Contractors who pour thick slabs, footings and walls need fresh concrete compacted without people standing in it with hand-held vibrators. We need a battery-driven, wheeled robot that drives over reinforcing mesh, lowers three immersion pokers into the concrete ahead of it or to either side, vibrates them and draws them out again. A poker may snag on the reinforcement.

It works outdoors in rain, dust and cement slurry, and is hosed down daily. It turns on the spot on dry concrete. A site crane lifts it by four 1 t bow shackles (pin 11 mm, jaw 17 mm). Emergency stops must be within reach at both front corners and at the rear.

We build 60 a year. The maker is a sheet-metal and machine shop. It has simple welding fixtures, and no moulds or casting patterns will be made for this product.

| Target | Value |
|---|---|
| Pull-out load | 50 kg on each poker, 150 kg in all |
| Depth below the wheels, at any reach | at least 1.3 m |
| Reach ahead of the tyres | at least 450 mm |
| Vibration | at least 180 Hz |
| Gap between bars that a poker must pass | 60 mm |
| Size with the tools drawn in (width, length, height) | at most 1.25 x 2.1 x 1.3 m |
| Mass, ready to work | at most 550 kg |
| Supply, to suit the site's chargers | 72 V |
| Shift, with pokers vibrating a third of the time | 10 h |
| Travel speed | at least 0.6 m/s |
| Height difference between wheels, all still on the ground | 30 mm |
| Obstacle passed between the wheels | 150 mm high |
| Slope while working | 5° |

# The design

**What tips it, and what snags**

Two load cases set the structure. The first is 50 kg on every poker at full reach to one side. The second is all three pokers snagged there. I plan for 487 kg ready to work, or 4.78 kN.

**Getting 1.3 m down from a 1.3 m machine**

A rigid lance needs about 1.45 m of travel to go from 150 mm above the ground to 1.3 m below it. Held 0.6 m above the ground, it would stand over 2 m high when drawn up. So each poker hangs on its own 14 mm power cable, which winds onto a drum. A single winch for all three would let one snagged poker hold up the others, so there are three.

Each winch sits on a telescopic boom, and the booms are 300 mm apart on one turret. The turret swings 90° each way, so the robot need not turn on the mesh to work sideways. The pokers hang 850 mm from the swing axis and run out 400 mm. Before swinging, the booms run out 100 mm. The middle poker's inner side then passes at 950 − 25 = 925 mm, and the tyres' outer corners reach about 900 mm.

**Six wheels that all touch the mesh**

Tracks would scrape the bars along their whole length in every turn. Four wheels would each carry a quarter of the weight on the mesh, where six carry a sixth. Six rigid wheels would lift on uneven bars, so the rear four sit in two bogies. The front two sit on arms, linked by a transverse balance beam.

The bogies tilt 6.3° each way, which is 500 × sin 6.3° = 55 mm between their wheels. The beam tilts 5°, which gives 2 × 199 × sin 5° = 35 mm at the front.

A free beam is poor support for a standing machine. The tipping line then runs on the ground from below the beam's pivot to midway between a bogie's tyres. About it, the rated load gives 1,472 N × 0.80 m = 1,180 N m and the weight only 4,780 × 0.26 = 1,250. A hydraulic cylinder therefore locks the beam whenever the brakes are set. The line moves out to the tyres, 460 mm from the middle, and the weight gives 2,200 N m.

The lock's worst case is a snag with the turret swung about 60°, when the far bogie carries nothing. The near front wheel then takes about 3.9 kN and the other 0.7, so the beam sees 3,200 × 0.199 = 640 N m. A 4 kN lock would hold 720 N m on its 180 mm lever, only an eighth more. On a 5° slope the two wheels take about 4.6 and 0.25 kN, and the beam's 4,350 × 0.199 = 870 N m would overpower it. The lock keeps the robot upright, so it is one for 7.5 kN, above 1.5 × 870/0.18 = 7.3 kN. That takes 20 MPa on the 378 mm² at the rod's side of its 25 mm piston. Its shoulder screws carry 4.8 kN at 8 mm from their seats, which bends their M10 ends to about 730 MPa, two thirds of what class 12.9 bears. At the lock's full 7.5 kN that becomes 1,130 MPa, over the yield of 1,080, and preload comes on top. Pins held at both ends must replace them before release.

**Letting go of a snagged poker**

Each winch has a slip clutch set to 60 N m. On the drum's first layer, at 71 mm radius, it slips at 845 N. Three snagged pokers give 3 × 845 × 0.79 = 2,000 N m, just under the weight's 2,200. Clutches scatter, so each must be shown to slip below 2,200/(3 × 0.79) = 930 N. A two-channel load pin in each sheave stops the winches earlier, over 600 N, and the other two wait until the snagged poker is paid out. Under 15 N it knows that the poker has landed.

**A boom that slides under load**

A 60 x 60 x 2 tube runs in a 70 x 70 x 2 tube, both S355. Steel sliding on steel would wear both tubes, so acetal pads on picked shims carry the load. A head on the boom's face moves the front pads forward, which leaves 233 mm between pads at full reach. The load and poker then put 545 N × 637/233 = 1.5 kN on the rear pads and 2.0 kN on the front ones. The nose's own weight adds about a tenth.

**What each drive needs and gives**

- **Wheel:** turning on the spot scrubs the four end wheels sideways, 0.5 m from the middle. At friction 0.8 that asks up to 4 × 797 N × 0.8 × 0.5 m/(6 × 0.46 m) × 0.228 m = 105 N m of each wheel. A 400 W servo with a 100:1 reducer gives 108 N m continuously and 200 at peak. Two 30206 taper bearings in each hub keep the wheel's load off the reducer's bearings.
- **Swing:** on a 5° slope the load asks 1,636 N × 1.25 × sin 5° = 180 N m. The worm slew drive gives 700. The tilting moment is about 1.75 kN m after the packs' counterweight. It passes through two 19 mm machined seats, with ribs under the deck and on the turret's base.
- **Reach:** 545 N of cable pull and 0.25 × 3.8 kN of pad friction come to about 1.5 kN. The screw actuator gives 3 kN and holds itself.
- **Winch:** on the second layer, 545 N × 0.085 = 46 N m is needed, or about 48 with friction, against 58 rated.
- **Poker:** the eccentric's 2.83 kg mm gives 4.5 kN at 200 Hz, and 2.8/5.6 kg gives 0.5 mm of amplitude. The 750 W motor sits in the head, so no flexible shaft is needed. Its drag in concrete is still to be measured.

**Steel where it carries, aluminium where it covers**

At 60 a year every metal piece made here starts as sheet, plate, tube or bar. The tub is 2 mm S235 on 80 x 60 x 3 rails, with 20 mm legs for the pivot pins. Arms and bogies are welded boxes with 4 mm sides. The control box and most covers and lids are 5052 sheet, 1.5 or 2 mm thick.

Welding moves things, so pivot bores, slew seats and load pin bores are finished afterwards. The boxes take their reducers with 4 mm to spare, and a packer and a shim fill that gap. Pins, axles and poker casings are turned from 42CrMo4, and the casings, which concrete scours, are nitrided with their threads masked before their bores are ground. The slide's two caged pad holders are printed in PA12, which avoids a mould.

**Bought parts, power and leads**

Tyres, gearmotors, slew drive, actuators, slip rings, batteries and all electronics but one input and output board are bought. The 72 V, 113 Ah chassis battery holds 8.1 kWh. Each poker has its own 3.5 kWh pack at the turret's rear, where it also serves as counterweight.

The tub has drains, so each unit in it has its own sealed case. Two trunks pass up through the slew drive's bore and twist with the turret. A slip ring feeds each drum, and slack loops follow the noses.

**Building it and getting back in**

The welded chassis takes its arms and bogies first, each slid over its pin. Beam, wheels and slew drive follow, then the battery and the turret. Each boom is built on the bench and bolted on.

For service, the electrics come out at the rear as a drawer, and the battery slides out after them with the turret still on. Front wear pads come out once their retaining plate is slid forward.

**Check against the brief**

- **Pull-out load:** met by calculation, 48 N m against 58.
- **Depth:** met, 1.5 m at any reach, for 1.3. The drum pays out 190 + 1,500 + 400 = 2,090 mm.
- **Reach:** met, 1,250 − 728 = 522 mm ahead of the tyres, for 450.
- **Vibration and bar gap:** 200 Hz for 180 and a 50 mm head for 60 mm gaps, met. Compaction is to be tested.
- **Size:** met, 1,125 x 1,861 x 1,180 mm, within 1,250 x 2,100 x 1,300.
- **Mass:** my budget was 418 kg without poker packs, and the pieces add up to about 424. Packs (54 kg) and cables (about 9 kg) make 487, within 550. To be weighed.
- **Supply:** 72 V, met.
- **Shift:** a poker uses 3.3 h × 0.75 kW = 2.5 of its 3.5 kWh, which leaves 1.0 for losses in motor and inverter. The chassis may average 810 W; its draw over a shift has yet to be summed. To be tested.
- **Speed:** met, half a turn a second × 1.43 m = 0.72 m/s, for 0.6. Turning on dry concrete takes nearly all of a wheel's rated torque, and more than that above a friction of 0.82, so the motors' heating is to be tested.
- **Uneven ground:** met for one raised wheel, with 35 mm at the front. Missed for a twist: with one bogie and the opposite front wheel both 30 mm up, the beam would need 60 mm. It must tilt 9° each way, for 2 × 199 × sin 9° = 62 mm, and its lock needs 180 × sin 9° = 28 mm of stroke each way, with its eyes set further apart. The room for arms and links has to be checked.
- **Obstacle:** met, 169 mm under the arms and bogies, for 150.
- **Slope:** with the rated load to one side it tips at about 14°, taking the centre of mass 0.6 m up. To be tested.
- **Rain, slurry and hosing:** not shown. The gearmotors, actuators, poker packs and their sockets, lamps, switches and buttons are ordered without an IP rating, which must be added, and the control box with its IP55 fans needs a hose test.
- **Lifting:** met, with four lugs with 20 mm holes for the 11 mm pins, 8 mm thick for the 17 mm jaws. If two carry everything, 2,390 N × 32 mm bends each to 36 MPa, and S355 bears 355.
- **Stops:** six buttons are within reach, but three sit too low. The one on each outer boom and the one at the control box's rear swing with the turret and leave the front corners, so three more are fixed to the chassis. Two are in the tub's sides behind the front tyres, 510 mm up. They lie 260 mm in from a tyre's outer side and 400 mm back from its front, so about 480 mm from the corner. The third is in the rear wall, 525 mm up. ISO 13850 advises at least 0.6 m, so these three must be moved up, onto brackets, as the tub ends at 575 mm.

Weak spots remain. On a 5° slope, three snagged pokers could lift the wheels just before the clutches slip, so safety there rests on the load pins. These have two channels and stop the winches through the safety relay, and a key at the control box's rear lets them pay out while it is held. They trip at 600 N: 3 × 600 × 0.87 = 1,570 N m, against the weight's 1,940 on that slope, where 650 N would give 1,700. A test must show that the pull stays below 1,940/(3 × 0.87) = 740 N until the brakes hold, and whether 600 N, a tenth over the rated pull, halts the work too often. The full reach takes 40 s, and the run-out before a swing takes 10 s. The sheave bends the cable to about eight times its own diameter, so its life needs a test.

I have yet to put four changes into the model below: the beam's wider tilt with the longer lock that it needs, the lock's new pins, the higher stop buttons and the missing IP ratings. They hold up the release.

design.py (build123d, millimetres) builds the pieces and their assembly, and ends with product, the parts list, where each made piece names the folder of its shop programs. Part 1 of 6:

FILE: design.py
"""Six-wheeled concrete vibrating robot with three pokers.

A chassis on two linked front arms and two rear bogies carries a turret. Three telescopic booms on the turret
each lower a poker on its own power cable. The origin is on the floor under the middle axle; the front is -y.
"""
from functools import cache
from math import acos, asin, atan2, cos, degrees, hypot, radians, sin, tan

from build123d import *


CLEAR = {3: 3.4, 4: 4.5, 5: 5.5, 6: 6.6, 8: 9, 10: 11, 12: 13.5}  # clearance holes by thread
CLINCH, RIVET_NUT, DRAIN_D = {4: 5.4, 5: 6.4, 6: 8.7}, (7, 11), 8  # holes for clinch nuts by thread, and the M5 rivet nut
SEAT, RING_FIT = 0.006, 0.015  # interference of a ball bearing on its shaft, k5, and in its housing, N7
CONE_FIT, ROTOR_FIT, BORE_FIT = 0.02, 0.03, 0.06  # of a taper cone, of a rotor, and of a ring in a hub or in nylon
EDGE_BREAK, HOOD_BREAK = 0.3, 0.2  # broken by hand: the open cut edges of pieces that are too large to tumble
FINGER_HOLE = 18  # a finger goes into larger holes, so their edges are broken too
SIDES = (-1, 1)

# Wheels: 205/50-10 tyres on 10 x 6 rims, four M12 on a 101.6 circle
TYRE_R, TYRE_W, RIM_R, RIM_W = 228, 205, 127, 152
TREAD_BLOCKS, TREAD_GROOVES, GROOVE_W, GROOVE_DEPTH = 54, (12, 36, 60), 4, 5
SIPES, SIPE_W, SIPE_L, SIPE_DEPTH = ((0, 0), (24, 7), (48, 6)), 1.6, 14, 3  # each rib's middle, and the cross groove's lead there
AXLE_PITCH, AXLE_Z, WHEEL_X = 500, TYRE_R, 460
AXLES = (-AXLE_PITCH, 0, AXLE_PITCH)
WHEEL_PCD, RIM_PILOT, RIM_T = 101.6, 60, 4

# Hub, measured outward from the face of its arm
HUB_L, HUB_D, HUB_FLANGE_D, HUB_FLANGE_T, HUB_SPIGOT_D, HUB_PCD = 86, 74, 108, 10, 70, 90
TAPER_ID, TAPER_OD, TAPER_W, CONE_W, CUP_W = 30, 62, 17.25, 16, 14  # bearing 30206, ISO 355
MOUNTED_W, CONE_SHIM = TAPER_W + 0.25, (42, 0.5)  # tolerances and fits add that much on average; shims of 0.2 to 0.9 in all are picked for each hub
HUB_BEARINGS, HUB_SEAL_W, SEAL_LAND_D = (7, 73.5), 8, 45
DRIVE_D, AXLE_IN, AXLE_SEAT_END, AXLE_END = 25, -76, 120, 153
COLLAR_D, INNER_SEAL_Z, INNER_SEAL_W = 38, -2, 7
WHEEL_FACE, FLANGE_D, FLANGE_T, FLANGE_END, FLANGE_HOLES = 106, 124, 12, 122, (24, 90)
KEY_W, KEY_H, KEY_L, KEY_DEPTH, KEYWAY_TOP = 8, 7, 40, 4, 3.3  # DIN 6885
AXLE_KEYS = ((-40, DRIVE_D), (98, TAPER_ID))  # middle of each key, and the shaft there
REDUCER, REDUCER_W, MOTOR, MOTOR_DROP, MOTOR_END, RELEASE_Y = 100, 76, 60, 20, 198, 155

# Front arms and rear bogies, measured from their pivots
BOX_X, BOX_W, SIDE_T, WRAP_T, LID_T = 280, 88, 4, 3, 2
BOX_OVER, BOX_BOTTOM_Z, BOX_TOP_Z = 60, 169, 304
ARM_Y, ARM_TAIL, ARM_RISE, ARM_LEDGE, ARM_SCREW_IN, ARM_CABLE_Y = -170, 85, 32, 75, (20, 60), -55
ARM_AXLE = AXLES[0] - ARM_Y
ARM_NOSE = ARM_AXLE - BOX_OVER
ARM_SLOPE = degrees(atan2(ARM_RISE, ARM_TAIL - ARM_NOSE))
ARM_LID_L, LID_SCREW_X = 468, 26
BOGIE_Y, BOGIE_Z, BOGIE_LEDGE, BOGIE_SCREW_Y, BOGIE_CABLE_Y = AXLE_PITCH / 2, 270, 30, 291, 75
BOGIE_HALF = AXLE_PITCH / 2 + BOX_OVER
DROP_X, GROMMET_D = 252, 16  # where the motor cables leave the tub
ANVIL_HOLE = 30.3  # behind each axle: a 30 mm anvil backs the reducer's sleeve while the axle is pressed in, and a drift frees it
PACKER_T, PACKER_SLOT, PACKER_TAB = 3, 48, (24, 66)
MOTOR_SHIM_T = BOX_W - 2 * SIDE_T - REDUCER_W - PACKER_T  # picked for each box from 0.2, 0.5 and 1, up to 2 in all

# The five pivots share pin, tube, bushes, seals and grease nipple. A nut draws each pin's collar against its leg with 120 kN,
# so that the joint stays shut to 1070 N m; a bogie puts 890 N m on it at the rated load
PIN_D, PIN_PLAY, PIN_SPIGOT_D, PIN_BORE, PIN_SHANK, PIN_FILLET = 36, 0.12, 26, 9, 98, 1.5
PIN_COLLAR_D, PIN_COLLAR_T, STUD_D, STUD_L, PIN_NUT, PIN_NOSE = 60, 10, 24, 17, (30, 44, 14), (14, 11)
THRUST_T, CIRCLIP = 4, (34, 44, 1.75, 1.85)  # DIN 471 for 36: groove, outside, thickness, groove's width
TUBE_D, TUBE_L, BUSH_D, BUSH_L, BUSH_FLANGE_D, BUSH_FLANGE_T, PIVOT_CORD = 54, 92, 42, 22, 48, 2.8, 3.5
LEG_T, LEG_W, LEG_R, LEG_CUT, PRESS = 20, 110, 34, (50, 40), 0.04
LEG_FACE = PIN_COLLAR_T + LEG_T
LEG_X = BOX_X - PIN_SHANK / 2 - LEG_FACE
PIN_TOP, PIN_FOOT = PIN_SHANK + THRUST_T + 5, -LEG_FACE - STUD_L - PIN_NOSE[1]
PIVOT_ROD_D, PIVOT_ROD_L, ROD_THREAD = 8, 700, 32

# Balance beam, drop links and their tie rod
BEAM_Z, BEAM_X, BEAM_DROP, BEAM_R, BEAM_END_R, BEAM_T, BEAM_SWING = 445, 199, 33, 36, 18, 6, 5
BALL_ID, BALL_OD, BALL_W, BALL_RING_W = 12, 26, 16, 12  # spherical bearing, ISO 12240-1 series K
LINK_T, LINK_W, LINK_EYE_D, LINK_L = 25, 22, 38, 158
LINK_BALL_X = BEAM_X - LINK_T / 2 + BALL_RING_W / 2
STUB_D, STUB_T, STUB_PCD = 70, 6, 54
TIE_X, TIE_Z, TIE_D, TIE_L, LUG_T, LUG_BACK = 170, 324, 10, 290, 8, 3
TIE_BALL_W, TIE_END_L, TIE_NUT_H, TIE_SLEEVE, TIE_THREAD = 14, 43, 8.4, (13, 40), 72
TIE_Y = AXLES[0] + LUG_BACK + LUG_T + TIE_BALL_W / 2

LOCK_X, LOCK_Z, LOCK_STROKE, LOCK_D, LOCK_EYE_W, LEVER_T, LOCK_LUG_T = 180, (415, 550), 17, 32, 16, 10, 20

# Chassis
TUB_X, TUB_Z, TUB_TOP, TUB_T, TUB_LIP = 270, 360, 575, 2, 35
TUB_H, FLOOR_Z = TUB_TOP - TUB_Z, TUB_Z + TUB_T
BULKHEAD_T = 5
TUB_FRONT, TUB_L = AXLES[0] + PIN_SHANK / 2 + LEG_FACE + BULKHEAD_T, 1095
LOCK_Y = TUB_FRONT - BULKHEAD_T - LOCK_LUG_T - LOCK_EYE_W / 2
TUB_REAR = TUB_FRONT + TUB_L
RAIL_W, RAIL_H, RAIL_WALL, RAIL_Y = 80, 60, 3, (-250, 400)
TOP_FLANGE_W, FRONT_RIB_X, FRONT_RIB_W = 40, 40, 32  # behind the front bulkhead, two ribs lead the beam pin's moment to the floor and to a top flange
DECK_T, DECK_Y, SLEW_BORE, LIP_X = 4, (-200, 330), 110, 250
DECK_Z = TUB_TOP + DECK_T
EYES = [(s * LIP_X, y) for s in SIDES for y in (-20, 290)]  # for the chassis alone, and for lashing; the whole robot hangs on its crane lugs
DECK_SCREWS = [(s * LIP_X, y) for s in SIDES for y in (-100, 180)]
REAR_LID_SCREWS = [(s * LIP_X, y) for s in SIDES for y in (365, 505, 645)]
FRONT_LID_SCREWS = [(s * LIP_X, y) for s in SIDES for y in (-360, -215)]
TUB_DRAINS = [(0, -400), *((s * 254, 660) for s in SIDES)]  # between the ribs, and on each side of the drawer
STOP_T, STOP_Z, STOP_ARM, STOP_RIM = 6, 322, 140, 15  # the cross members, whose ends stop the bogies

# Two ribs under the deck take the turret's 1750 N m to the tub's walls
RIB_T, RIB_H, RIB_WAIST, RIB_Y, RIB_SCREW_Z, RIB_TAP, PAD_T = 12, 34, 24, 135, (-26, -12), 18, 8
RIB_X = TUB_X - TUB_T - PAD_T

# Front and covers of the chassis
CABLE_DROPS = [(s * DROP_X, y) for s in SIDES for y in (ARM_Y + ARM_CABLE_Y, BOGIE_Y - BOGIE_CABLE_Y, BOGIE_Y + BOGIE_CABLE_Y)]
LAMP_PLATE_Y, LAMP_PLATE_T, LAMP_PLATE_TOP, WEB_X, WEB_T = -534, 5, 540, 150, 6
LAMP_X, LAMP_Z, LAMP_W, LAMP_H, LAMP_EAR = 113, 517, 132, 34, 74
TUB_GLANDS, GLAND_HOLE, LAMP_STUD_Z = [(-LAMP_X, 550), (LAMP_X, 550), (240, 500)], 20.3, 490
PANEL_HOLE = 22.3  # 22 mm control hole, IEC 60947-5-1
BEAM_BACK = degrees(atan2(BEAM_DROP, BEAM_X) + asin((BEAM_R - BEAM_END_R) / hypot(BEAM_X, BEAM_DROP)))
WEB_Z = BEAM_Z + (BEAM_R - (WEB_X - WEB_T / 2) * sin(radians(BEAM_BACK - BEAM_SWING))) / cos(radians(BEAM_BACK - BEAM_SWING))
HOOD_T, HOOD_X, HOOD_Z, HOOD_REAR, SKIRT_H = 1.5, 271.5, 581, -175, 38
HOOD_RIM = [(60, -570), (190, -505), (HOOD_X, -450)]
HOOD_PEAK = (70, -120, 57)  # where the creases of one half would meet, above the rim
HOOD_SCREW_Y, HOOD_SCREW_Z = (-380, -230), 556
SHROUD_Y, SHROUD_FOOT, SHROUD_X, SHROUD_H, SHROUD_T = (-170, 330), 234, (211, 193), 66, 1.5
SHROUD_SEAM, SHROUD_SCREWS = 1, [(s * 225, y) for y in (-150, -40, 40, 300) for s in SIDES]

# Chassis electrics. Their drawer, and then the battery, slide out at the rear with the turret in place; the screws of both go in from below
BATTERY, BATTERY_Y, BATTERY_TAP = (410, 580, 170), -90, 14
BATTERY_FEET, BATTERY_EYES = [(s * 95, e * 220) for s in SIDES for e in SIDES], [(s * 170, e * 250) for s in SIDES for e in SIDES]
BATTERY_SCREWS = [(x, BATTERY_Y + y) for x, y in BATTERY_FEET]
DOOR_X, DOOR_TOP, SILL_H, TRAY_FRONT, TRAY_PLAY = 242, 548, 20, 340, 2
TRAY_Z, WALL_Y, TRAY_SCREWS = FLOOR_Z + TUB_T, TUB_REAR + TUB_T, [(s * 228, 440) for s in SIDES]
DOOR_SCREWS = [*((s * 256, z) for s in SIDES for z in (385, 470, 555)), *((x, 561) for x in (-85, 85))]
UNITS = {"Servo driver": (100, 150, 40), "Converter": (90, 110, 45), "Contactor": (70, 100, 60), "Precharge unit": (40, 70, 30), "Fuse holder": (36, 80, 30), "Tilt sensor": (40, 50, 22),
         "Junction box": (90, 110, 55), "Inverter": (110, 150, 70), "Safety relay": (45, 90, 70)}  # width, length and height; an ear at each end
UNIT_PLUGS = {"Servo driver": [(-28, -45), (28, -45), (-25, 60), (25, 60)], "Converter": [(-10, 0), (22, 30)], "Contactor": [(u, v) for v in (-25, 3, 31) for u in (-23, 0, 23)][:-1],
              "Precharge unit": [(0, -10), (0, 22)], "Fuse holder": [(0, -14), (0, 28)], "Tilt sensor": [(0, 5)],
              "Junction box": [(u, v) for v in (-30, -6, 18, 42) for u in (-30, 0, 30)]}  # sealed sockets, all on top
EAR, EAR_T, PLUG_D, PLUG_H = 7, 2, 20, 8
BAY = [*(("Servo driver", x, 440) for x in (-165, -55, 55, 165)),
       *((name, x, 600) for name, x in (("Junction box", -190), ("Converter", -90), ("Contactor", 0), ("Precharge unit", 85), ("Fuse holder", 135), ("Tilt sensor", 205)))]
REAR_PANEL_X, REAR_PANEL_Z = 150, 525
FRONT_STOP = (-330, 510)  # y and z of the emergency stop in each side of the tub, below the hood and beside the battery
HATCH, HATCH_Z, HATCH_LAP = (400, 90), 430, 16  # in the rear wall, in front of fuse and contactor
HATCH_SCREWS = [(k * HATCH[0] / 2, HATCH_Z + e * (HATCH[1] + HATCH_LAP) / 2) for k in (-1, 0, 1) for e in SIDES]

# Slew drive, measured from its foot. It lies between two thick seats, which are faced and bored for its pilots after welding
SLEW_D, SLEW_H, SLEW_RING, SLEW_RATIO, SLEW_FOOT_PCD, SLEW_TOP_PCD, SLEW_SCREWS = 280, 68, (180, 250), 62, 250, 205, 8
WORM_X, WORM_Z, WORM_D, WORM_END, MOTOR_PCD = 150, 30, 43, 100, 70
SEAT_T, SEAT_PROUD, PILOT_H, PILOT_PLAY, WELD_GAP = 19, 2.5, 3, 0.1, 0.15
DECK_SEAT, TURRET_SEAT = (2 * RIB_Y - RIB_T, 70, 212), (230, 62, 186)  # across flats, corner radius, bore
SLEW_Z = DECK_Z + SEAT_PROUD
SWING_STOP, DOG_R, DOG_D, DOG_L, DOG_STOP = 95, 150, 16, 40, (60, 10, 63)  # a pin in the turret meets one of two plates on the deck
SWING, SWING_LEAD, SWING_REACH = 90, (50, 290), 100  # at that reach the pokers pass outside the tyres

# Turret
TURRET_Z = SLEW_Z + SLEW_H + SEAT_PROUD
BASE_X, BASE_T, BASE_Y = 181, 5, (-170, 400)
BASE_RIB_Y, BASE_RIB_H = (TURRET_SEAT[0] + BASE_T) / 2, 60
CROSS, CROSS_WALL, CROSS_L, CROSS_Y, BOLT_PITCH, SPARE_HOLES = 45, 2.5, 760, (-127.5, 267.5), 64, (104, 170)
SLEEVE_D = 16  # keeps a bolt from crushing its cross beam
CRANE_X, CRANE_T, CRANE_HOLE, CRANE_OUT = 150, 8, 20, 32  # four lugs between the booms, each for a 1 t shackle
BOOM_PITCH, BOOM_Z, OUTER, INNER, BOOM_WALL = 300, 893, 70, 60, 2
BOOM_X = (-BOOM_PITCH, 0, BOOM_PITCH)
BOLT_X = [x + k * BOLT_PITCH for x in BOOM_X for k in (-1, 0, 1)]
CROSS_Z = BOOM_Z - OUTER / 2 - CROSS / 2
FRAME_TOP, FRAME_FRONT = CROSS_Z - CROSS / 2, CROSS_Y[0] - CROSS / 2
POST, FRONT_RAIL, FRONT_RAIL_Z, FRONT_CAMERA_X, FRAME_T = 30, 20, 765, -128, 3
RACK_X, RACK_END, RACK_H, RACK_T, RACK_BAR, DIVIDER_X = 295, 925, 155, 2, 25, 97
RACK_Y = BASE_Y[1] + FRAME_T
RACK_BAR_Y = (RACK_Y + RACK_BAR / 2, RACK_END - RACK_BAR / 2)
PACK, PACK_X, SOCKET_Z, SOCKET_L, SOCKET_EAR = (188, 480, 124), (-195, 0, 195), 62, 41, 40
SIDE_CAMERA, SIDE_LEAD, RACK_SCREWS = (430, 678), (430, 730), [(s * 250, 425) for s in SIDES]
RACK_CORNER = (94, 50, 22)  # width, length and height

# Control box
CASE_X, CASE_Y, CASE_H, CASE_T, CASE_LIP, MOUNT_X, MOUNT_H = 202, (400, 928), 126, 2, 22, 133, 15
CASE_Z = TURRET_Z + RACK_H + MOUNT_H
GASKET_T, LID_GAP, LID_NUT_D = 3, 2, 10  # the rivet nuts' heads leave the foam two thirds of its thickness
CASE_TOP = CASE_Z + CASE_H + LID_GAP + CASE_T
MOUNTS = [(s * MOUNT_X, y) for s in SIDES for y in RACK_BAR_Y]
LEDGE_Y = [y + e * (CASE_T + CASE_LIP / 2) for e, y in zip(SIDES, CASE_Y)]  # outside the ends, so that the whole floor lies open
LID_Y, LIP_SCREW_X = [y + e * CASE_LIP / 2 for e, y in zip(SIDES, LEDGE_Y)], CASE_X - CASE_LIP + 9
LEDGE_SCREW_X = [k * LIP_SCREW_X / 3 for k in (-3, -1, 1, 3)]
LIP_SCREWS = [(s * LIP_SCREW_X, LEDGE_Y[0] + k * (LEDGE_Y[1] - LEDGE_Y[0]) / 4) for s in SIDES for k in (1, 2, 3)]
LEDGE_SCREWS = [(x, y) for y in LEDGE_Y for x in LEDGE_SCREW_X]
CASE_SCREWS = LIP_SCREWS + LEDGE_SCREWS
GLAND_PITCH, GLAND_ROWS, SIDE_GLAND = 38, (28, 68), (525, 45)
TRUNK_GLANDS, CAMERA_GLAND = [(GLAND_PITCH, z) for z in GLAND_ROWS], (-GLAND_PITCH, GLAND_ROWS[0])
CASE_GLANDS = [spot for spot in ((k * GLAND_PITCH, z) for z in GLAND_ROWS for k in range(-4, 5)) if spot not in (*TRUNK_GLANDS, CAMERA_GLAND)]
# Two filter fans at the front blow 60 m3/h along the fins and out at the rear: 200 W of losses and the sun warm the air by 15 K
VENT_Y, VENT_D, VENT_HOOD, VENT_SCREW, FAN_T, CASE_DRAIN = (456, 872), 78, (100, 22), 40, 24, (0, 916)
STRIP, STRIP_Y = (324, 36, 76), 490
STRIP_SCREWS = [(s * (STRIP[0] / 2 + EAR), STRIP_Y) for s in SIDES]
CASE_UNITS = [*(("Inverter", x, 622) for x in (-118, 0, 118)), *(("Servo driver", x, 815) for x in (-145, -40)), ("Safety relay", 170, 780)]
BOARD, BOARD_T, BOARD_AT, BOARD_HOLE_IN, STANDOFF_L = (120, 90), 1.6, (78, 775), 5, 10
BOARD_HOLES = [(s * (BOARD[0] / 2 - BOARD_HOLE_IN), e * (BOARD[1] / 2 - BOARD_HOLE_IN)) for s in SIDES for e in SIDES]
BOARD_PLUGS = ((40, -37), (-10, -37), (-30, 37), (-52, 0), (20, 37))  # supply, lamps and switches, bus, beacon, load pins
SCREEN, SCREEN_Y, SCREEN_RIM, SCREEN_SEAL = (216, 156), 825, 20, (15, 3, 2.5)  # 7 inch; the seal's inset, width and free height
SCREEN_SCREWS = [(u * (SCREEN[0] / 2 - 6), v * (SCREEN[1] / 2 - 6)) for u in (-1, 0, 1) for v in (-1, 0, 1) if u or v]
STAND_Y, STAND_L, STAND_X, STAND_H, BEACON_H, BEACON_PCD = 620, 120, (176, 132), 106, 122, 84
REAR_STOP, RELEASE_KEY, REAR_CAMERA, ANTENNA_X = (60, 70), (104, 70), (-60, 85), 75  # the key leaves the way to the mount screw beside it open

# Boom, measured from the middle of its tubes
OUTER_Y, INNER_Y, REACH = (-530, 44), (-700, -4), 400  # stroke
FACE_T, TAIL_T, BRACKET_T, CHEEK_T = 3, 2.5, 5, 5
TAIL_Y, BOLT_Z = CROSS_Y[1] + CROSS / 2, CROSS_Z - BOOM_Z
COVER_X, COVER_R, COVER_T, COVER_TOP, COVER_BOTTOM, FACE_BOTTOM, CREASE_Z, LEAN = 80, 28, 1.5, 221, 55, 43, 163, 10
TAB, TAB_T, TAB_Z, TAB_HOLE = (26, 30), 5, (80, 140), 16
STATUS_UP, STATUS_W, STATUS_H, STATUS_SCREW_X = 37, 113, 20, 69
STATUS_LEAD, STATUS_HOLE, CONDUIT, ELBOW = (64, 15), 8, (58, 80), (-420, 104)
WIPER_Z, WIPER_DROP, WINDOW, HOLDER, HOLDER_SCREW = 141, 3, (34.6, 48), (66, 58, 20), (25, -6)
# A roller behind the face lifts the cable to the wiper, and takes 170 N of it at clutch slip. The wiper floats on the cable as the boom runs out
WIPER, WIPER_FLOAT, WIPER_FLANGE, WIPER_NECK, WIPER_PLAY = (34, 42), 3, (40, 4), 27, 0.3
FAIRLEAD_Y, FAIRLEAD_Z, FAIRLEAD_D, FAIRLEAD_ROOT_D, FAIRLEAD_W, FAIRLEAD_GAP, FAIRLEAD_T = -497, 112.5, 60, 50, 29, 30, 4
# A head on the face carries the front pads 233 from the rear ones at full reach: the rated load puts 2.2 and 1.6 kN on them
HEAD, HEAD_WALL, HEAD_L, HEAD_FLANGE_T, TONGUE_X, TONGUE_Z = 80, 3, 95, 5, (-42, 44), 44
COLLAR_X, COLLAR_T, COLLAR_L, COLLAR_SCREW, SLIDE_PLAY, PLUG_PLAY = 54, 6, HEAD_L + HEAD_FLANGE_T - 0.4, (47, 33), 1.4, 0.8
SLIDER_L, SLIDER_PLUG, SLIDER_PIN_IN, SLIDER_BORE, COLLAR_RELIEF = OUTER_Y[1] - INNER_Y[1], 60, 15, 44, (67, 52)  # the relief's width, and where it begins
# Each pad bears on two lands by the tube's corners. Its shim is picked from 0.1, 0.2, 0.5 and 1, up to 2 in all, for the gap that the coated tubes leave
WEAR_PAD, PAD_LAND, PAD_RELIEF, PAD_SHIM_T, PAD_GAP, PAD_PLAY, SCRAPER = (52, 40, 5.8), 10, 0.8, 1, 0.2, 0.4, (76, 4)
SIDE_STOP = (-250, 137)  # on the outer side of each outer boom
ACTUATOR_X, ACTUATOR_Z, ACTUATOR_Y, BOSS_D, BOSS_L, BOSS_TAP = -59, 14, (-668, -10), 20, 19, 18
WINCH_Y, WINCH_Z, DRUM_D, DRUM_W, DRUM_FLANGE_D, DRUM_T, DRUM_HUB_D = 160, 47, 128, 62, 226, 2, 44  # the flanges stand 1.5 cables above the last layer
CHEEK_X = OUTER / 2 + CHEEK_T
WINCH_W, WINCH_SCREW, DRUM_KEYS, LEAD_X, LEAD_D = 65, 38, (10, 72), -19, 12
# The cable's outer sheath and braid end at the clamp, in a shrunk boot. Its inner sheath goes on into a gland in the hub, whose nose presses a rubber bush on the shaft
LEAD_CABLE_D, LEAD_GLAND, HUB_FLAT, BUSH_SEAT = 9, (16, 7), (20, 24), (14.5, 10)  # the gland's thread and its length; the hub's flat from the axis, and its length; the shaft's seat
RING_BORE, SHAFT_BORE, SHAFT_X, HOUSING_D, HOUSING_L, HOUSING_PCD = 20, 13, (-97, -44, 103), 80, 16, 64
GUARD_R, GUARD_L, GUARD_Y, GUARD_X, GUARD_T = 105, 125, WINCH_Y - 57.5, (42, 113.5), 1.5
ANCHOR_R, ANCHOR_ARM, NOTCH_W, SEAM = 102, 26, (19, 24), 0.4  # the cable's dead end
ANCHOR_ANGLE, LEAD_ANGLE, NOTCH, SEAM_ANGLE = -130, 180, (-192, -168, -145), 90  # from the top of the drum
CABLE_D, POKER_Y = 14, -850

# Nose and guide frame, measured like the boom
NOSE_Y, NOSE_Z, NOSE_T, NOSE_FRONT_T, NOSE_COVER_T, NOSE_SCREW = (-866, -652), (-30, 78), 3, 5, 10, (20, 40)
NOSE_X, NOSE_H = INNER / 2 + NOSE_T, NOSE_Z[1] - NOSE_Z[0]
NOSE_RIM, NOSE_RIB, NOSE_POCKET, NOSE_POCKET_R, NOSE_CORNER = 6, 10, 6, 4.5, 8
SHEAVE_R, SHEAVE_ROOT_R, SHEAVE_W, SHEAVE_Z = 60, 48, 50, 45
SHEAVE_BEARING, SHEAVE_FLOAT = (12, 28, 8), 1  # 6001-2RS, on a pin that weighs the cable; nothing clamps them, so all of the pull goes through the pin
KEEPER, KEEPER_SLOT, KEEPER_SCREW = (48, 22, 3), 3, (15, 15)  # above the pin, where there is no load: its size, its edge and its screws from the axis
SHEAVE_Y = POKER_Y + SHEAVE_ROOT_R + CABLE_D / 2
SWITCH_AT = (POKER_Y + 2, -18)  # faces the poker's gland at the top of its lift, 2.5 away
GUIDE_X, GUIDE_T, GUIDE_TOP, GUIDE_SPLAY, GUIDE_FOOT, GUIDE_SCREWS = 58, 4, 2, (-37, -71), -309, ((-733, -13), (-709, -13))
GUIDE_FRONT = [(-745, GUIDE_TOP), (-745, -103, 30), (-798, -165, 30), (-828, -238, 30), (-893, -281, 10), (-893, GUIDE_FOOT)]
GUIDE_BACK = [(-806, GUIDE_FOOT), (-782, -241, 30), (-754, -180, 30), (-703, -135, 20), (-697, -103, 30), (-697, GUIDE_TOP)]
RUNGS, RUNG_D = ((-724, -120), (-776, -169), (-805, -241)), 13
RUNG_L = 2 * (GUIDE_X - GUIDE_T)
LAMP_CLAMP, CLAMP_BAR = (15, 5), (48, 9, 2)  # the line lamp's clamp screw above its rung, and half its lug's thickness; the bar under that screw
SHOE_L, SHOE_HOLE, SHOE_GAP, ROLLER_D, ROLLER_X, ROLLER_UP, RUB_D, RUB_L = 94, 66, 68, 22, 38.5, 14, 18, 50
ROLLER_L = SHOE_GAP - 2  # end room for the nylon to swell in the wet
BELL_THROAT, BELL_R = 56, 12  # the bell mouth under each shoe

# Poker, measured up from its tip
POKER_D, TIP_Z, TIP_CONE = 50, 190, 62
JOINTS, SPIGOT_L, PILOT_L, THREAD_D, THREAD_P = (75, 257, 432), 20, 26, 42, 1.5
CAP_CONE, NECK_D, CAP_TOP = (488, 528), 30, 545
POKER_FLATS, FLATS_L, FLATS_Z = 46, 16, (56, 194, 280, 438)  # for a spanner, on tip, casings and cap
# The lower roller bearing locates the shaft, the upper one and the top bearing let it grow. Every outer ring lies between a shoulder and a spigot or circlip.
# Each main bearing takes 2.2 kN, for an L10 of 3600 h, and allows 3 minutes of slope where the shaft has 2.6
POKER_BORE, ROLLER_BEARING, NU_RACEWAY, SMALL_BEARING = 40, (17, 40, 16), 22.1, (10, 22, 6)  # NUP 2203 below, NU 2203 above, and 6900
SEAL_SLEEVE, SNAP_RING = (17, 22, 16), (16.2, 19.7, 1.2, 1.3)  # a hardened inner ring for the seal, and a snap ring that the seal passes over
TOP_CLIP, SEAT_WEB = (18.6, 23, 1, 1.1), 3  # DIN 472 for 22
ECCENTRIC_D, ECCENTRIC_L, ECCENTRIC_FLAT, SHOULDER_L, SHIM_T = 36, 100, 4, 2, 1  # 2.8 kg mm, 4.5 kN at 200 Hz, 0.5 mm of amplitude
LOWER_BEARING = JOINTS[0] + SPIGOT_L
ECCENTRIC_Z = LOWER_BEARING + ROLLER_BEARING[2] + SHOULDER_L
UPPER_BEARING = ECCENTRIC_Z + ECCENTRIC_L + SHOULDER_L
SEAL_Z, STACK_Z, STACK_L, ROTOR_BORE, TOP_BEARING, TOP_FLOAT = 236, 300, 85, 12, 400, 1.5
END_FLOAT, SUMP_Z = 0.3, 56  # the casings close on their shoulders, not on what is in them; 20 ml of oil lie in the tip
DEPTH, RAISE = 1500, 125


# ---------------------------------------------------------------- drawing aids

X, Y, Z = Vector(1, 0, 0), Vector(0, 1, 0), Vector(0, 0, 1)
CUT = Mode.SUBTRACT


def at(x=0, y=0, z=0, axis=Z, x_dir=None):
    """The place of a piece whose own z runs along axis."""
    return Location(Plane((x, y, z), x_dir or (Z if abs(axis.X) > 0.9 else X), axis))


def circle_of(count, pcd, start=0):
    return [(pcd / 2 * cos(a), pcd / 2 * sin(a)) for a in (radians(start + 360 * k / count) for k in range(count))]


def corners(u, v):
    return [(s * u, e * v) for s in SIDES for e in SIDES]


def outline(points, r=0, mode=Mode.ADD):
    """A polygon in the open sketch. A point's third number, or else r, rounds that corner."""
    spots, runs = [Vector(*p[:2]) for p in points], []
    for k, (point, spot) in enumerate(zip(points, spots)):
        radius = point[2] if len(point) > 2 else r
        back, on = (spots[k - 1] - spot).normalized(), (spots[(k + 1) % len(spots)] - spot).normalized()
        half = acos(max(-1, min(1, back.dot(on)))) / 2
        runs.append([spot + back * (radius / tan(half)), spot + (back + on).normalized() * (radius / sin(half) - radius),
                     spot + on * (radius / tan(half))] if radius else [spot])
    edges = []
    for last, run in zip([runs[-1], *runs], runs):
        if (run[0] - last[-1]).length > 1e-6:
            edges.append(Edge.make_line(last[-1], run[0]))
        if len(run) == 3:
            edges.append(Edge.make_three_point_arc(*run))
    make_face(edges, mode=mode)


def rect(u0, u1, v0, v1, r=0, mode=Mode.ADD):
    outline([(u0, v0), (u1, v0), (u1, v1), (u0, v1)], r, mode)


def holes(points, d):
    with Locations(*points):
        Circle(d / 2, mode=CUT)


def folded(points, t, r):
    """The section of a sheet t thick whose middle runs through points, bent to the inside radius r."""
    spots, left, right = [Vector(*p) for p in points], [], []
    ways = [(b - a).normalized() for a, b in zip(spots, spots[1:])]
    for spot, before, after in zip(spots, [ways[0], *ways], [*ways, ways[-1]]):
        side, turn = Z.cross(before + after) * (t / 2 / (1 + before.dot(after))), before.cross(after).Z
        radii = (0, 0) if abs(turn) < 1e-9 else (r, r + t) if turn > 0 else (r + t, r)
        left.append(((spot + side).X, (spot + side).Y, radii[0]))
        right.append(((spot - side).X, (spot - side).Y, radii[1]))
    outline(right + left[::-1])


def both_sides(points):
    """Points right of the middle, followed by their mirror images in reverse."""
    return [*points, *((-p[0], *p[1:]) for p in points[::-1])]


def half_section(points):
    """The sketch of a turned piece from (diameter, z) corners. A third number chamfers that corner, a fourth rounds it."""
    spots, out = [Vector(p[0] / 2, p[1]) for p in points], []
    for k, (point, spot) in enumerate(zip(points, spots)):
        ends = (spots[k - 1], spots[(k + 1) % len(spots)])
        out += [tuple(spot + (end - spot).normalized() * point[2])[:2] for end in ends] if len(point) == 3 else [(spot.X, spot.Y, *point[3:])]
    with BuildSketch(Plane.XZ) as section:
        outline(out)
    return section.sketch


def block(x0, x1, y0, y1, z0, z1, r=0, mode=Mode.ADD):
    """A block in the open part, its upright edges rounded by r."""
    with BuildSketch(Plane.XY.offset(z0)) as plan:
        rect(x0, x1, y0, y1, r)
    extrude(plan.sketch, z1 - z0, mode=mode)


def barrel(d, start, axis, length, mode=Mode.ADD):
    """A round boss, or with mode=CUT a hole, in the open part."""
    with Locations(at(*start, axis)):
        Cylinder(d / 2, length, align=(Align.CENTER, Align.CENTER, Align.MIN), mode=mode)


def keyseat(d, z, width=KEY_W, length=KEY_L, depth=KEY_DEPTH):
    """A closed keyseat on the +x side of a shaft along z."""
    with BuildSketch(Plane.YZ.offset(d / 2 - depth)) as seat:
        with Locations((0, z)):
            SlotOverall(length, width, rotation=90)
    extrude(seat.sketch, depth + 1, mode=CUT)


def deburred(t, blunt=chamfer):
    """The last feature of a large piece t thick: a chamfer or round on the cut edges of both faces. Small round holes stay square. With edge=0 the piece is as it is cut."""
    def feature(as_cut):
        @cache
        def make(edge=EDGE_BREAK):
            with BuildPart() as piece:
                add(as_cut())
                if edge:
                    normals = {}
                    for face in piece.faces():
                        for rim in face.edges():
                            if not rim.is_closed or 2 * rim.radius > FINGER_HOLE:
                                normals.setdefault(rim, []).append(face.normal_at(rim @ 0.5))
                    blunt([rim for rim, n in normals.items() if n[0].dot(n[-1]) < 0.5 and abs(rim.length - t) > 0.01], edge)
            return piece.part
        return make
    return feature


def spanner_flats(across, z0, z1):
    for s in SIDES:
        block(s * across / 2, s * across, -across, across, z0, z1, mode=CUT)


def box_tube(w, h, wall, length):
    """A length of hollow section along z from 0."""
    with BuildPart() as tube:
        with BuildSketch():
            RectangleRounded(w, h, 2 * wall)
            RectangleRounded(w - 2 * wall, h - 2 * wall, wall, mode=CUT)
        extrude(amount=length)
    return tube.part


def ring(inside, outside, length):
    with BuildPart() as piece:
        with BuildSketch():
            Circle(outside / 2)
            if inside:
                Circle(inside / 2, mode=CUT)
        extrude(amount=length)
    return piece.part


def ears(units):
    """The two fixing holes of each electrical unit."""
    return [(x, y + e * (UNITS[name][1] / 2 + EAR)) for name, x, y in units for e in SIDES]


def shifted(points, du=0, dv=0):
    return [(u + du, v + dv) for u, v in points]


# ---------------------------------------------------------------- chassis

@deburred(TUB_T)
def make_tub():
    x, top = TUB_X - TUB_T / 2, TUB_H - TUB_T / 2
    with BuildPart() as tub:
        with BuildSketch(Plane.XZ.offset(-TUB_FRONT)):
            folded(both_sides([(TUB_LIP - TUB_X, top), (-x, top), (-x, TUB_T / 2)]), TUB_T, TUB_T)
        extrude(amount=-TUB_L)
        with BuildSketch(mode=Mode.PRIVATE) as floor:
            for points, d in ((CABLE_DROPS, GROMMET_D), (TUB_DRAINS, DRAIN_D), (BATTERY_SCREWS, CLEAR[8]), (TRAY_SCREWS, CLEAR[6])):
                with Locations(*points):
                    Circle(d / 2)
        extrude(floor.sketch, TUB_T, mode=CUT)
        for points, d in ((EYES + DECK_SCREWS, CLEAR[8]), (FRONT_LID_SCREWS + REAR_LID_SCREWS, CLINCH[5])):
            for point in points:
                barrel(d, (*point, TUB_H), -Z, TUB_T, CUT)
        for y in HOOD_SCREW_Y:
            barrel(CLINCH[5], (-TUB_X, y, HOOD_SCREW_Z - TUB_Z), X, 2 * TUB_X, CUT)
        barrel(PANEL_HOLE, (-TUB_X, FRONT_STOP[0], FRONT_STOP[1] - TUB_Z), X, 2 * TUB_X, CUT)
        for e in SIDES:
            block(-RIB_X - 0.5, RIB_X + 0.5, e * RIB_Y - RIB_T / 2 - 1, e * RIB_Y + RIB_T / 2 + 1, TUB_H - TUB_T, TUB_H, 1, CUT)
            for z in RIB_SCREW_Z:
                barrel(CLEAR[6], (-TUB_X, e * RIB_Y, TUB_H + z), X, 2 * TUB_X, CUT)
    return tub.part


@deburred(BULKHEAD_T)
def make_front_bulkhead():
    with BuildPart() as plate:
        with BuildSketch(Plane.XZ):
            rect(-TUB_X, TUB_X, 0, TUB_H, 2 * TUB_T)
            holes([(0, BEAM_Z - TUB_Z)], PIN_NUT[1] + 6)
            holes(shifted([*TUB_GLANDS, (LOCK_X, LOCK_Z[0])], 0, -TUB_Z), GLAND_HOLE)  # the lock's lower screw goes in through the last
        extrude(amount=BULKHEAD_T)
    return plate.part


@cache
def make_bulkhead_flange():
    """Lies under the tub's lips, and is welded to them and to the front bulkhead"""
    x = TUB_X - 2 * TUB_T
    with BuildPart() as strip:
        with BuildSketch():
            rect(-x, x, 0, TOP_FLANGE_W)
        extrude(amount=-BULKHEAD_T)
    return strip.part


@cache
def make_bulkhead_rib():
    height = TUB_H - 2 * TUB_T - BULKHEAD_T
    with BuildPart() as rib:
        with BuildSketch(Plane.YZ):
            rect(0, FRONT_RIB_W, 0, height)
        extrude(amount=BULKHEAD_T / 2, both=True)
    return rib.part


@cache
def make_middle_bulkhead():
    """An arch over the battery's way, on the bogie legs; the cables pass beside and above the battery"""
    x, h, foot = TUB_X - TUB_T, TUB_H - 2 * TUB_T, BATTERY[0] / 2 + 4
    with BuildPart() as plate:
        with BuildSketch(Plane.XZ):
            outline(both_sides([(x, h, 8), (x, 0, 8), (foot, 0), (foot, 35, 20), (238, 75, 20), (238, h - 18, 15)]))
        extrude(amount=FRAME_T / 2, both=True)
    return plate.part


@deburred(TUB_T)
def make_rear_frame():
    """Its opening is flush with the floor"""
    with BuildPart() as plate:
        with BuildSketch(Plane.XZ):
            rect(-TUB_X, TUB_X, -SILL_H, TUB_H, 2 * TUB_T)
            outline(both_sides([(DOOR_X, TUB_T), (DOOR_X, DOOR_TOP - TUB_Z, 10)]), mode=CUT)
            holes(shifted(DOOR_SCREWS, 0, -TUB_Z), CLINCH[5])
        extrude(amount=-TUB_T)
    return plate.part


@deburred(TUB_T)
def make_rear_wall():
    """Folded in one with the tray that carries the electrics, as a drawer. It is bedded on its frame in non-setting sealant"""
    y, z, tray = WALL_Y + TUB_T / 2, FLOOR_Z + TUB_T / 2, DOOR_X - TRAY_PLAY
    with BuildPart() as drawer:
        with BuildSketch(Plane.YZ):
            folded([(TRAY_FRONT, z), (y, z), (y, TUB_TOP)], TUB_T, TUB_T)
        extrude(amount=TUB_X, both=True)
        with BuildSketch(Plane.XZ):
            outline(both_sides([(tray, FLOOR_Z), (tray, FLOOR_Z + 10), (TUB_X, FLOOR_Z + 10, 4), (TUB_X, TUB_TOP, 4)]))
            holes([(k * REAR_PANEL_X, REAR_PANEL_Z) for k in (-1, 0, 1)], PANEL_HOLE)
            holes(HATCH_SCREWS, CLINCH[5])
            holes(DOOR_SCREWS, CLEAR[5])
            with Locations((0, HATCH_Z)):
                RectangleRounded(*HATCH, 15, mode=CUT)
        extrude(amount=-WALL_Y - TUB_T, mode=Mode.INTERSECT)
        for points, d in ((ears(BAY), 5), (TRAY_SCREWS, CLINCH[6])):
            for point in points:
                barrel(d, (*point, FLOOR_Z), Z, TUB_T, CUT)
    return drawer.part


@deburred(HOOD_T)
def make_rear_hatch():
    """Bedded in non-setting sealant"""
    with BuildPart() as plate:
        with BuildSketch(Plane.XZ):
            RectangleRounded(HATCH[0] + 2 * HATCH_LAP, HATCH[1] + 2 * HATCH_LAP, 6)
            holes(shifted(HATCH_SCREWS, 0, -HATCH_Z), CLEAR[5])
        extrude(amount=-HOOD_T)
    return plate.part


@cache
def make_rail():
    return box_tube(RAIL_W, RAIL_H, RAIL_WALL, RAIL_Y[1] - RAIL_Y[0])


@deburred(STOP_T)
def make_cross_member():
    """One on each side of the bogie legs. It is welded round both rails, keeps them square and takes their twist; its ends are the bogies' stops"""
    end, drop, bottom = TUB_X - 2 * TUB_T, STOP_Z - TUB_Z, -RAIL_H - STOP_RIM
    with BuildPart() as plate:
        with BuildSketch(Plane.XZ):
            outline(both_sides([(end, 0), (end, -15, 4), (end - 20, drop, 4), (LEG_X + STOP_RIM + 12, drop, 4), (LEG_X + STOP_RIM + 5, bottom, STOP_RIM)]))
            for s in SIDES:
                outline([(s * x, *rest) for x, *rest in ((LEG_X, 0), (LEG_X, -RAIL_H, 2 * RAIL_WALL), (LEG_X - RAIL_W, -RAIL_H, 2 * RAIL_WALL), (LEG_X - RAIL_W, 0))], mode=CUT)
            holes([(k * 52, bottom / 2) for k in (-1, 0, 1)], 36)
        extrude(amount=STOP_T / 2, both=True)
    return plate.part


def leg(height):
    with BuildPart() as plate:
        with BuildSketch():
            outline(both_sides([(LEG_CUT[0] / 2, height - LEG_CUT[1], 20), (LEG_CUT[0] / 2, height, 2), (LEG_W / 2, height, 2), (LEG_W / 2, height - RAIL_H, 20), (LEG_R, -LEG_R, LEG_R)]))
            Circle(PIN_SPIGOT_D / 2, mode=CUT)
        extrude(amount=LEG_T)
    return plate.part


@cache
def make_long_leg():
    return leg(TUB_Z - AXLE_Z)


@cache
def make_short_leg():
    return leg(TUB_Z - BOGIE_Z)


@deburred(LAMP_PLATE_T)
def make_lamp_plate():
    """The winged plate under the hood, measured down from its top edge."""
    with BuildPart() as plate:
        with BuildSketch(Plane.XZ):
            outline(both_sides([(310, 0, 3), (310, -64, 8), (268, -72, 10), (240, -82, 14), (214, -57, 10)]))
            for s in SIDES:
                with Locations((s * 254, -23)):
                    SlotOverall(36, 10, rotation=-s * 45, mode=CUT)
            holes([(s * 222, -12) for s in SIDES], 12)
            holes([(s * LAMP_X, LAMP_Z - LAMP_PLATE_TOP) for s in SIDES], 12)
            holes([(s * LAMP_X + e * LAMP_EAR, LAMP_Z - LAMP_PLATE_TOP) for s in SIDES for e in SIDES], 5)
            holes([(s * LAMP_X, LAMP_STUD_Z - LAMP_PLATE_TOP) for s in SIDES], 5)
        extrude(amount=-LAMP_PLATE_T)
    return plate.part


@cache
def make_lamp_web():
    """Carries the lamp plate; its lower edge stops the balance beam."""
    length = TUB_FRONT - BULKHEAD_T - LAMP_PLATE_Y - LAMP_PLATE_T
    with BuildPart() as plate:
        with BuildSketch(Plane.YZ):
            outline([(0, 0), (0, -55), (10, WEB_Z - LAMP_PLATE_TOP, 3), (length, WEB_Z - LAMP_PLATE_TOP), (length, 0)])
            holes([(length / 2, -35)], 30)
        extrude(amount=WEB_T / 2, both=True)
    return plate.part


@cache
def make_lock_lug():
    with BuildPart() as lug:
        with BuildSketch(Plane.XZ):
            outline(both_sides([(18, 18, 8), (18, -32, 8)]))
            Circle(5, mode=CUT)
        extrude(amount=LOCK_LUG_T)
    return lug.part


def seat_outline(size, r, dog=False, gap=0, mode=Mode.ADD):
    """A slew seat's rounded square. The turret's has a lug on the left for the swing stop's pin."""
    half = size / 2 + gap
    lug = [(-half, DOG_D + gap, 6), (-DOG_R - DOG_D - gap, DOG_D + gap, 12), (-DOG_R - DOG_D - gap, -DOG_D - gap, 12), (-half, -DOG_D - gap, 6)]
    outline([(half, -half), (half, half), (-half, half), *lug * dog, (-half, -half)], r + gap, mode)


def slew_seat(size, r, bore, pcd, dog=False):
    """Its back is z = 0, and the slew drive lies on its other face."""
    with BuildPart() as seat:
        with BuildSketch():
            seat_outline(size, r, dog)
            Circle(bore / 2, mode=CUT)
            holes(circle_of(SLEW_SCREWS, pcd, 22.5), CLEAR[10])
            if dog:
                holes([(-DOG_R, 0)], DOG_D)
        extrude(amount=SEAT_T)
    return seat.part


@cache
def make_deck_seat():
    return slew_seat(*DECK_SEAT, SLEW_FOOT_PCD)


DOG_STOP_X, DOG_STOP_Y = DOG_R * sin(radians(SWING_STOP - 90)) + DOG_D / 2, RIB_Y + (RIB_T + DOG_STOP[1]) / 2


@cache
def make_swing_stop():
    """Stands through the deck and is welded to the side of a rib"""
    length, t, height = DOG_STOP
    with BuildPart() as plate:
        with BuildSketch(Plane.XZ):
            outline([(0, -25), (length, -25), (length, 0), (15, height, 3), (0, height)])
        extrude(amount=t / 2, both=True)
    return plate.part


@deburred(DECK_T)
def make_deck():
    with BuildPart() as plate:
        with BuildSketch():
            rect(-TUB_X, TUB_X, *DECK_Y, 4)
            seat_outline(*DECK_SEAT[:2], gap=WELD_GAP, mode=CUT)
            with Locations(*((DOG_STOP_X + DOG_STOP[0] / 2, e * DOG_STOP_Y) for e in SIDES)):
                Rectangle(DOG_STOP[0] + 2 * WELD_GAP, DOG_STOP[1] + 2 * WELD_GAP, mode=CUT)
            holes(EYES + DECK_SCREWS, CLEAR[8])
            holes(SHROUD_SCREWS, 5)
            holes([SWING_LEAD], GLAND_HOLE)
        extrude(amount=DECK_T)
    return plate.part


@cache
def make_deck_rib():
    """Deep under the slew drive and at its screws; the trunks pass under the waist"""
    with BuildPart() as rib:
        with BuildSketch(Plane.XZ):
            outline(both_sides([(RIB_X, 0), (RIB_X, -RIB_H, 2), (232, -RIB_H, 4), (222, -RIB_WAIST, 10), (180, -RIB_WAIST, 40), (90, -RIB_H, 40)]))
        extrude(amount=RIB_T / 2, both=True)
        for s in SIDES:
            for z in RIB_SCREW_Z:
                barrel(6, (s * RIB_X, 0, z), X * -s, RIB_TAP, CUT)
                barrel(5, (s * RIB_X, 0, z), X * -s, RIB_TAP + 4, CUT)
    return rib.part


@cache
def make_rib_pad():
    with BuildPart() as pad:
        with BuildSketch(Plane.YZ):
            rect(-20, 20, -RIB_H - 4, -2 * TUB_T, 3)
            holes([(0, z) for z in RIB_SCREW_Z], CLEAR[6])
        extrude(amount=PAD_T / 2, both=True)
    return pad.part


def tub_lid(front, rear, screws):
    """Bedded in non-setting sealant, like the deck"""
    with BuildPart() as plate:
        with BuildSketch():
            rect(0.5 - TUB_X, TUB_X - 0.5, front, rear, 4)
            holes(screws, CLEAR[5])
        extrude(amount=HOOD_T)
    return plate.part


@deburred(HOOD_T)
def make_front_lid():
    return tub_lid(TUB_FRONT - BULKHEAD_T, DECK_Y[0] - 1, FRONT_LID_SCREWS)


@deburred(HOOD_T)
def make_rear_lid():
    return tub_lid(DECK_Y[1] + 1, WALL_Y, REAR_LID_SCREWS)


def hood_facets():
    """The corners of the crown's seven facets, from left to right, measured up from its rim."""
    peak = Vector(HOOD_PEAK)
    rim = [Vector(x, y) for x, y in HOOD_RIM]
    creases = [(p, p + (peak - p) * ((HOOD_REAR - p.Y) / (peak.Y - p.Y))) for p in rim]
    creases = [tuple(Vector(-p.X, p.Y, p.Z) for p in crease) for crease in creases[::-1]] + creases
    middle = [[a[0], b[0], b[1], a[1]] for a, b in zip(creases, creases[1:])]
    return [[Vector(-HOOD_X, HOOD_REAR), *creases[0]], *middle, [creases[-1][0], Vector(HOOD_X, HOOD_REAR), creases[-1][1]]]


@cache
def make_hood_crown():
    """One sheet with six shallow creases, its rim chamfered on both faces. The facets are its outside."""
    facets = [Face(Wire.make_polygon(facet)) for facet in hood_facets()]
    with BuildPart() as crown:
        for facet in facets:
            extrude(facet, -HOOD_T)
        for facet in facets:
            up, land = facet.normal_at(), hypot(HOOD_BREAK, HOOD_BREAK)
            for rim in (edge for edge in facet.edges() if sum(other.distance_to(edge @ 0.5) < HOOD_T for other in facets) == 1):
                with Locations(*(Location(Plane(rim @ 0.5 - up * depth, up, rim % 0.5)) for depth in (0, HOOD_T))):
                    Box(land, land, rim.length + 1, rotation=(0, 0, 45), mode=CUT)
    return crown.part

@deburred(HOOD_T)
def make_hood_skirt():
    plan = [(HOOD_X - HOOD_T / 2, HOOD_REAR), *((x - HOOD_T / 2, y + HOOD_T / 2) for x, y in HOOD_RIM[::-1])]
    with BuildPart() as skirt:
        with BuildSketch():
            folded(both_sides(plan), HOOD_T, HOOD_T)
        extrude(amount=-SKIRT_H)
        for y in HOOD_SCREW_Y:
            barrel(CLEAR[5], (-HOOD_X, y, HOOD_SCREW_Z - HOOD_Z), X, 2 * HOOD_X, CUT)
    return skirt.part


def shroud_half(front, rear):
    """Each half slides out from under the turret, and the rear one bares the swing gearmotor."""
    foot = SHROUD_T / 2
    with BuildPart() as shroud:
        with BuildSketch(Plane.XZ.offset(-front)):
            folded(both_sides([(SHROUD_FOOT, foot), (SHROUD_X[0], foot), (SHROUD_X[1], SHROUD_H)]), SHROUD_T, SHROUD_T)
        extrude(amount=front - rear)
        barrel(2 * DOG_R + DOG_D + 8, (0, 0, 0), Z, SHROUD_H + SHROUD_T, CUT)
        for x, y in SHROUD_SCREWS:
            if front < y < rear:
                barrel(CLEAR[5], (x, y, 0), Z, SHROUD_T, CUT)
    return shroud.part


@deburred(SHROUD_T)
def make_front_shroud():
    return shroud_half(SHROUD_Y[0], -SHROUD_SEAM / 2)


@deburred(SHROUD_T)
def make_rear_shroud():
    return shroud_half(SHROUD_SEAM / 2, SHROUD_Y[1])


@deburred(SHROUD_T)
def make_shroud_end():
    with BuildPart() as plate:
        with BuildSketch(Plane.XZ):
            outline(both_sides([(SHROUD_X[0] + 1, 0), (SHROUD_X[1] + 0.6, SHROUD_H + SHROUD_T / 2, 3)]))
        extrude(amount=SHROUD_T / 2, both=True)
    return plate.part


# ---------------------------------------------------------------- arms, bogies and their pivots

ARM_OUTLINE = [(ARM_NOSE, BOX_TOP_Z - AXLE_Z), (ARM_NOSE, BOX_BOTTOM_Z - AXLE_Z), (ARM_TAIL, BOX_BOTTOM_Z - AXLE_Z), (ARM_TAIL, BOX_TOP_Z + ARM_RISE - AXLE_Z)]
BOGIE_OUTLINE = [(-BOGIE_HALF, BOX_TOP_Z - BOGIE_Z), (-BOGIE_HALF, BOX_BOTTOM_Z - BOGIE_Z), (BOGIE_HALF, BOX_BOTTOM_Z - BOGIE_Z), (BOGIE_HALF, BOX_TOP_Z - BOGIE_Z)]
BOGIE_AXLES = [(e * AXLE_PITCH / 2, AXLE_Z - BOGIE_Z) for e in SIDES]
ARM_TOP = Pos(0, (ARM_NOSE + ARM_TAIL) / 2, BOX_TOP_Z + ARM_RISE / 2 - AXLE_Z) * Rot(ARM_SLOPE, 0, 0)  # the faces that the lids lie on
BOGIE_TOP = Pos(0, 0, BOX_TOP_Z - BOGIE_Z)
ARM_LID_SCREWS = [point for inset in ARM_SCREW_IN for point in corners(LID_SCREW_X, (ARM_TAIL - ARM_NOSE) / 2 - inset)]
BOGIE_LID_SCREWS = corners(LID_SCREW_X, BOGIE_SCREW_Y)
ARM_LID_HOLE = ARM_CABLE_Y - (ARM_NOSE + ARM_TAIL) / 2


def box_side(profile, cutouts):
    with BuildPart() as plate:
        with BuildSketch(Plane.YZ):
            outline(profile, 2 * WRAP_T)
            Circle(TUBE_D / 2 + 0.15, mode=CUT)
            for points, d in cutouts:
                holes(points, d)
        extrude(amount=SIDE_T / 2, both=True)
    return plate.part


def reducer_holes(axles):
    return [p for axle in axles for p in shifted(circle_of(4, HUB_PCD, 45), *axle)], CLEAR[8]


def hub_cutouts(axles):
    return [(axles, HUB_SPIGOT_D + 0.3), reducer_holes(axles)]


@deburred(SIDE_T)
def make_arm_outer_side():
    return box_side(ARM_OUTLINE, hub_cutouts([(ARM_AXLE, 0)]))


@deburred(SIDE_T)
def make_arm_inner_side():
    return box_side(ARM_OUTLINE, [([(ARM_AXLE, 0)], ANVIL_HOLE), (shifted(circle_of(4, STUB_PCD, 45), ARM_AXLE), CLINCH[5]), reducer_holes([(ARM_AXLE, 0)])])


@deburred(SIDE_T)
def make_bogie_outer_side():
    return box_side(BOGIE_OUTLINE, hub_cutouts(BOGIE_AXLES))


@deburred(SIDE_T)
def make_bogie_inner_side():
    return box_side(BOGIE_OUTLINE, [(BOGIE_AXLES, ANVIL_HOLE), reducer_holes(BOGIE_AXLES)])


def motor_spacer(t):
    """Measured from the axle. It stands on the box's floor, and its fork is pushed up to the box's end, past the link stub's nuts."""
    half, end, floor, (tab, top) = REDUCER / 2 - 7, WRAP_T + 0.5 - BOX_OVER, BOX_BOTTOM_Z + WRAP_T - AXLE_Z, PACKER_TAB
    with BuildPart() as plate:
        with BuildSketch(Plane.YZ):
            outline([(end, floor), (half, floor), (half, top), (half - tab, top), (half - tab, half), (end, half),
                     (end, PACKER_SLOT / 2), (PACKER_SLOT / 2, PACKER_SLOT / 2), (PACKER_SLOT / 2, -PACKER_SLOT / 2), (end, -PACKER_SLOT / 2)], 5)
            holes([*reducer_holes([(0, 0)])[0], (half - tab / 2, top - tab / 2)], 10)
        extrude(amount=t / 2, both=True)
    return plate.part


@cache
def make_motor_packer():
    """The gearmotor goes in with 4 of clearance, and the hub's screws draw it to the outer side. Packer and shim then fill the gap,
    so that the reducer is screwed to the inner side as well, and both sides carry the wheel"""
    return motor_spacer(PACKER_T)


@cache
def make_motor_shim():
    return motor_spacer(MOTOR_SHIM_T)


def box_wrap(profile, ledge, top, screws, brakes):
    """Bottom and ends of a box in one strip, with a ledge at each end for the lid's screws."""
    t, rise = WRAP_T / 2, (profile[3][1] - profile[0][1]) / (profile[3][0] - profile[0][0])
    under = lambda y: (y, profile[0][1] + rise * (y - profile[0][0]) - t * hypot(1, rise))
    (front, bottom), rear = profile[1], profile[2][0]
    with BuildPart() as wrap:
        with BuildSketch(Plane.YZ):
            folded([under(front + ledge), under(front + t), (front + t, bottom + t), (rear - t, bottom + t), under(rear - t), under(rear - ledge)], WRAP_T, WRAP_T)
        extrude(amount=BOX_W / 2 - SIDE_T, both=True)
        with Locations(*(top * Pos(*point) for point in screws)):
            Cylinder(CLINCH[6] / 2, 3 * WRAP_T, mode=CUT)
        for y in (front + 25, rear - 25):  # drains
            barrel(DRAIN_D, (0, y, bottom), Z, WRAP_T, CUT)
        for y in (0, *brakes):  # for the grease gun, and for the brakes' hand release
            barrel(20, (0, y, bottom), Z, WRAP_T, CUT)
    return wrap.part


@deburred(WRAP_T)
def make_arm_wrap():
    return box_wrap(ARM_OUTLINE, ARM_LEDGE, ARM_TOP, ARM_LID_SCREWS, [ARM_AXLE + RELEASE_Y])


@deburred(WRAP_T)
def make_bogie_wrap():
    return box_wrap(BOGIE_OUTLINE, BOGIE_LEDGE, BOGIE_TOP, BOGIE_LID_SCREWS, [e * (AXLE_PITCH / 2 - RELEASE_Y) for e in SIDES])


def box_lid(length, screws, cables):
    """Turned over, the same lid fits the other side."""
    with BuildPart() as lid:
        with BuildSketch():
            RectangleRounded(BOX_W, length, 3)
            holes(screws, CLEAR[6])
            holes([(DROP_X - BOX_X, y) for y in cables], GROMMET_D)
        extrude(amount=LID_T / 2, both=True)
    return lid.part


@deburred(LID_T)
def make_arm_lid():
    return box_lid(ARM_LID_L, ARM_LID_SCREWS, [ARM_LID_HOLE])


@deburred(LID_T)
def make_bogie_lid():
    return box_lid(2 * BOGIE_HALF - 8, BOGIE_LID_SCREWS, [-BOGIE_CABLE_Y, BOGIE_CABLE_Y])


@cache
def make_pivot_tube():
    end = TUBE_L / 2
    with BuildPart() as tube:
        revolve(half_section([(BUSH_D, -end, 0.8), (TUBE_D, -end, 0.5), (TUBE_D, end, 0.5), (BUSH_D, end, 0.8)]))
        barrel(6, (0, 0, 0), -X, TUBE_D, CUT)
    return tube.part


@cache
def make_pivot_bush():
    with BuildPart() as bush:
        revolve(half_section([(PIN_D, -BUSH_L, 0.5), (BUSH_D + PRESS, -BUSH_L, 0.8), (BUSH_D + PRESS, 0), (BUSH_FLANGE_D, 0),
                              (BUSH_FLANGE_D, BUSH_FLANGE_T), (PIN_D, BUSH_FLANGE_T, PIN_FILLET)]))
    return bush.part


@cache
def make_pivot_pin():
    """From its foot: nose, stud M24 x 1.5, spigot, collar up to z = 0, shank and circlip groove. It is hollow for the tie rod."""
    spigot, shank, stud, groove = PIN_SPIGOT_D + PRESS, PIN_D - PIN_PLAY, -LEG_FACE - STUD_L, PIN_SHANK + THRUST_T
    with BuildPart() as pin:
        revolve(half_section([(PIN_BORE, PIN_FOOT), (PIN_NOSE[0], PIN_FOOT, 0.5), (PIN_NOSE[0], stud), (STUD_D, stud, 1), (STUD_D, -LEG_FACE + 1), (21.8, -LEG_FACE + 1),
                              (21.8, -LEG_FACE + 4), (spigot, -LEG_FACE + 4, 0.8), (spigot, -PIN_COLLAR_T), (PIN_COLLAR_D, -PIN_COLLAR_T, 0.5), (PIN_COLLAR_D, 0, 0.5),
                              (shank, 0, 0, PIN_FILLET), (shank, groove), (CIRCLIP[0], groove), (CIRCLIP[0], groove + CIRCLIP[3]), (shank, groove + CIRCLIP[3]),
                              (shank, PIN_TOP, 0.8), (PIN_BORE, PIN_TOP)]))
    return pin.part


@cache
def make_thrust_washer():
    return ring(PIN_D + 0.4, PIN_COLLAR_D, THRUST_T)


@cache
def make_pivot_tie_rod():
    return ring(0, PIVOT_ROD_D, PIVOT_ROD_L)
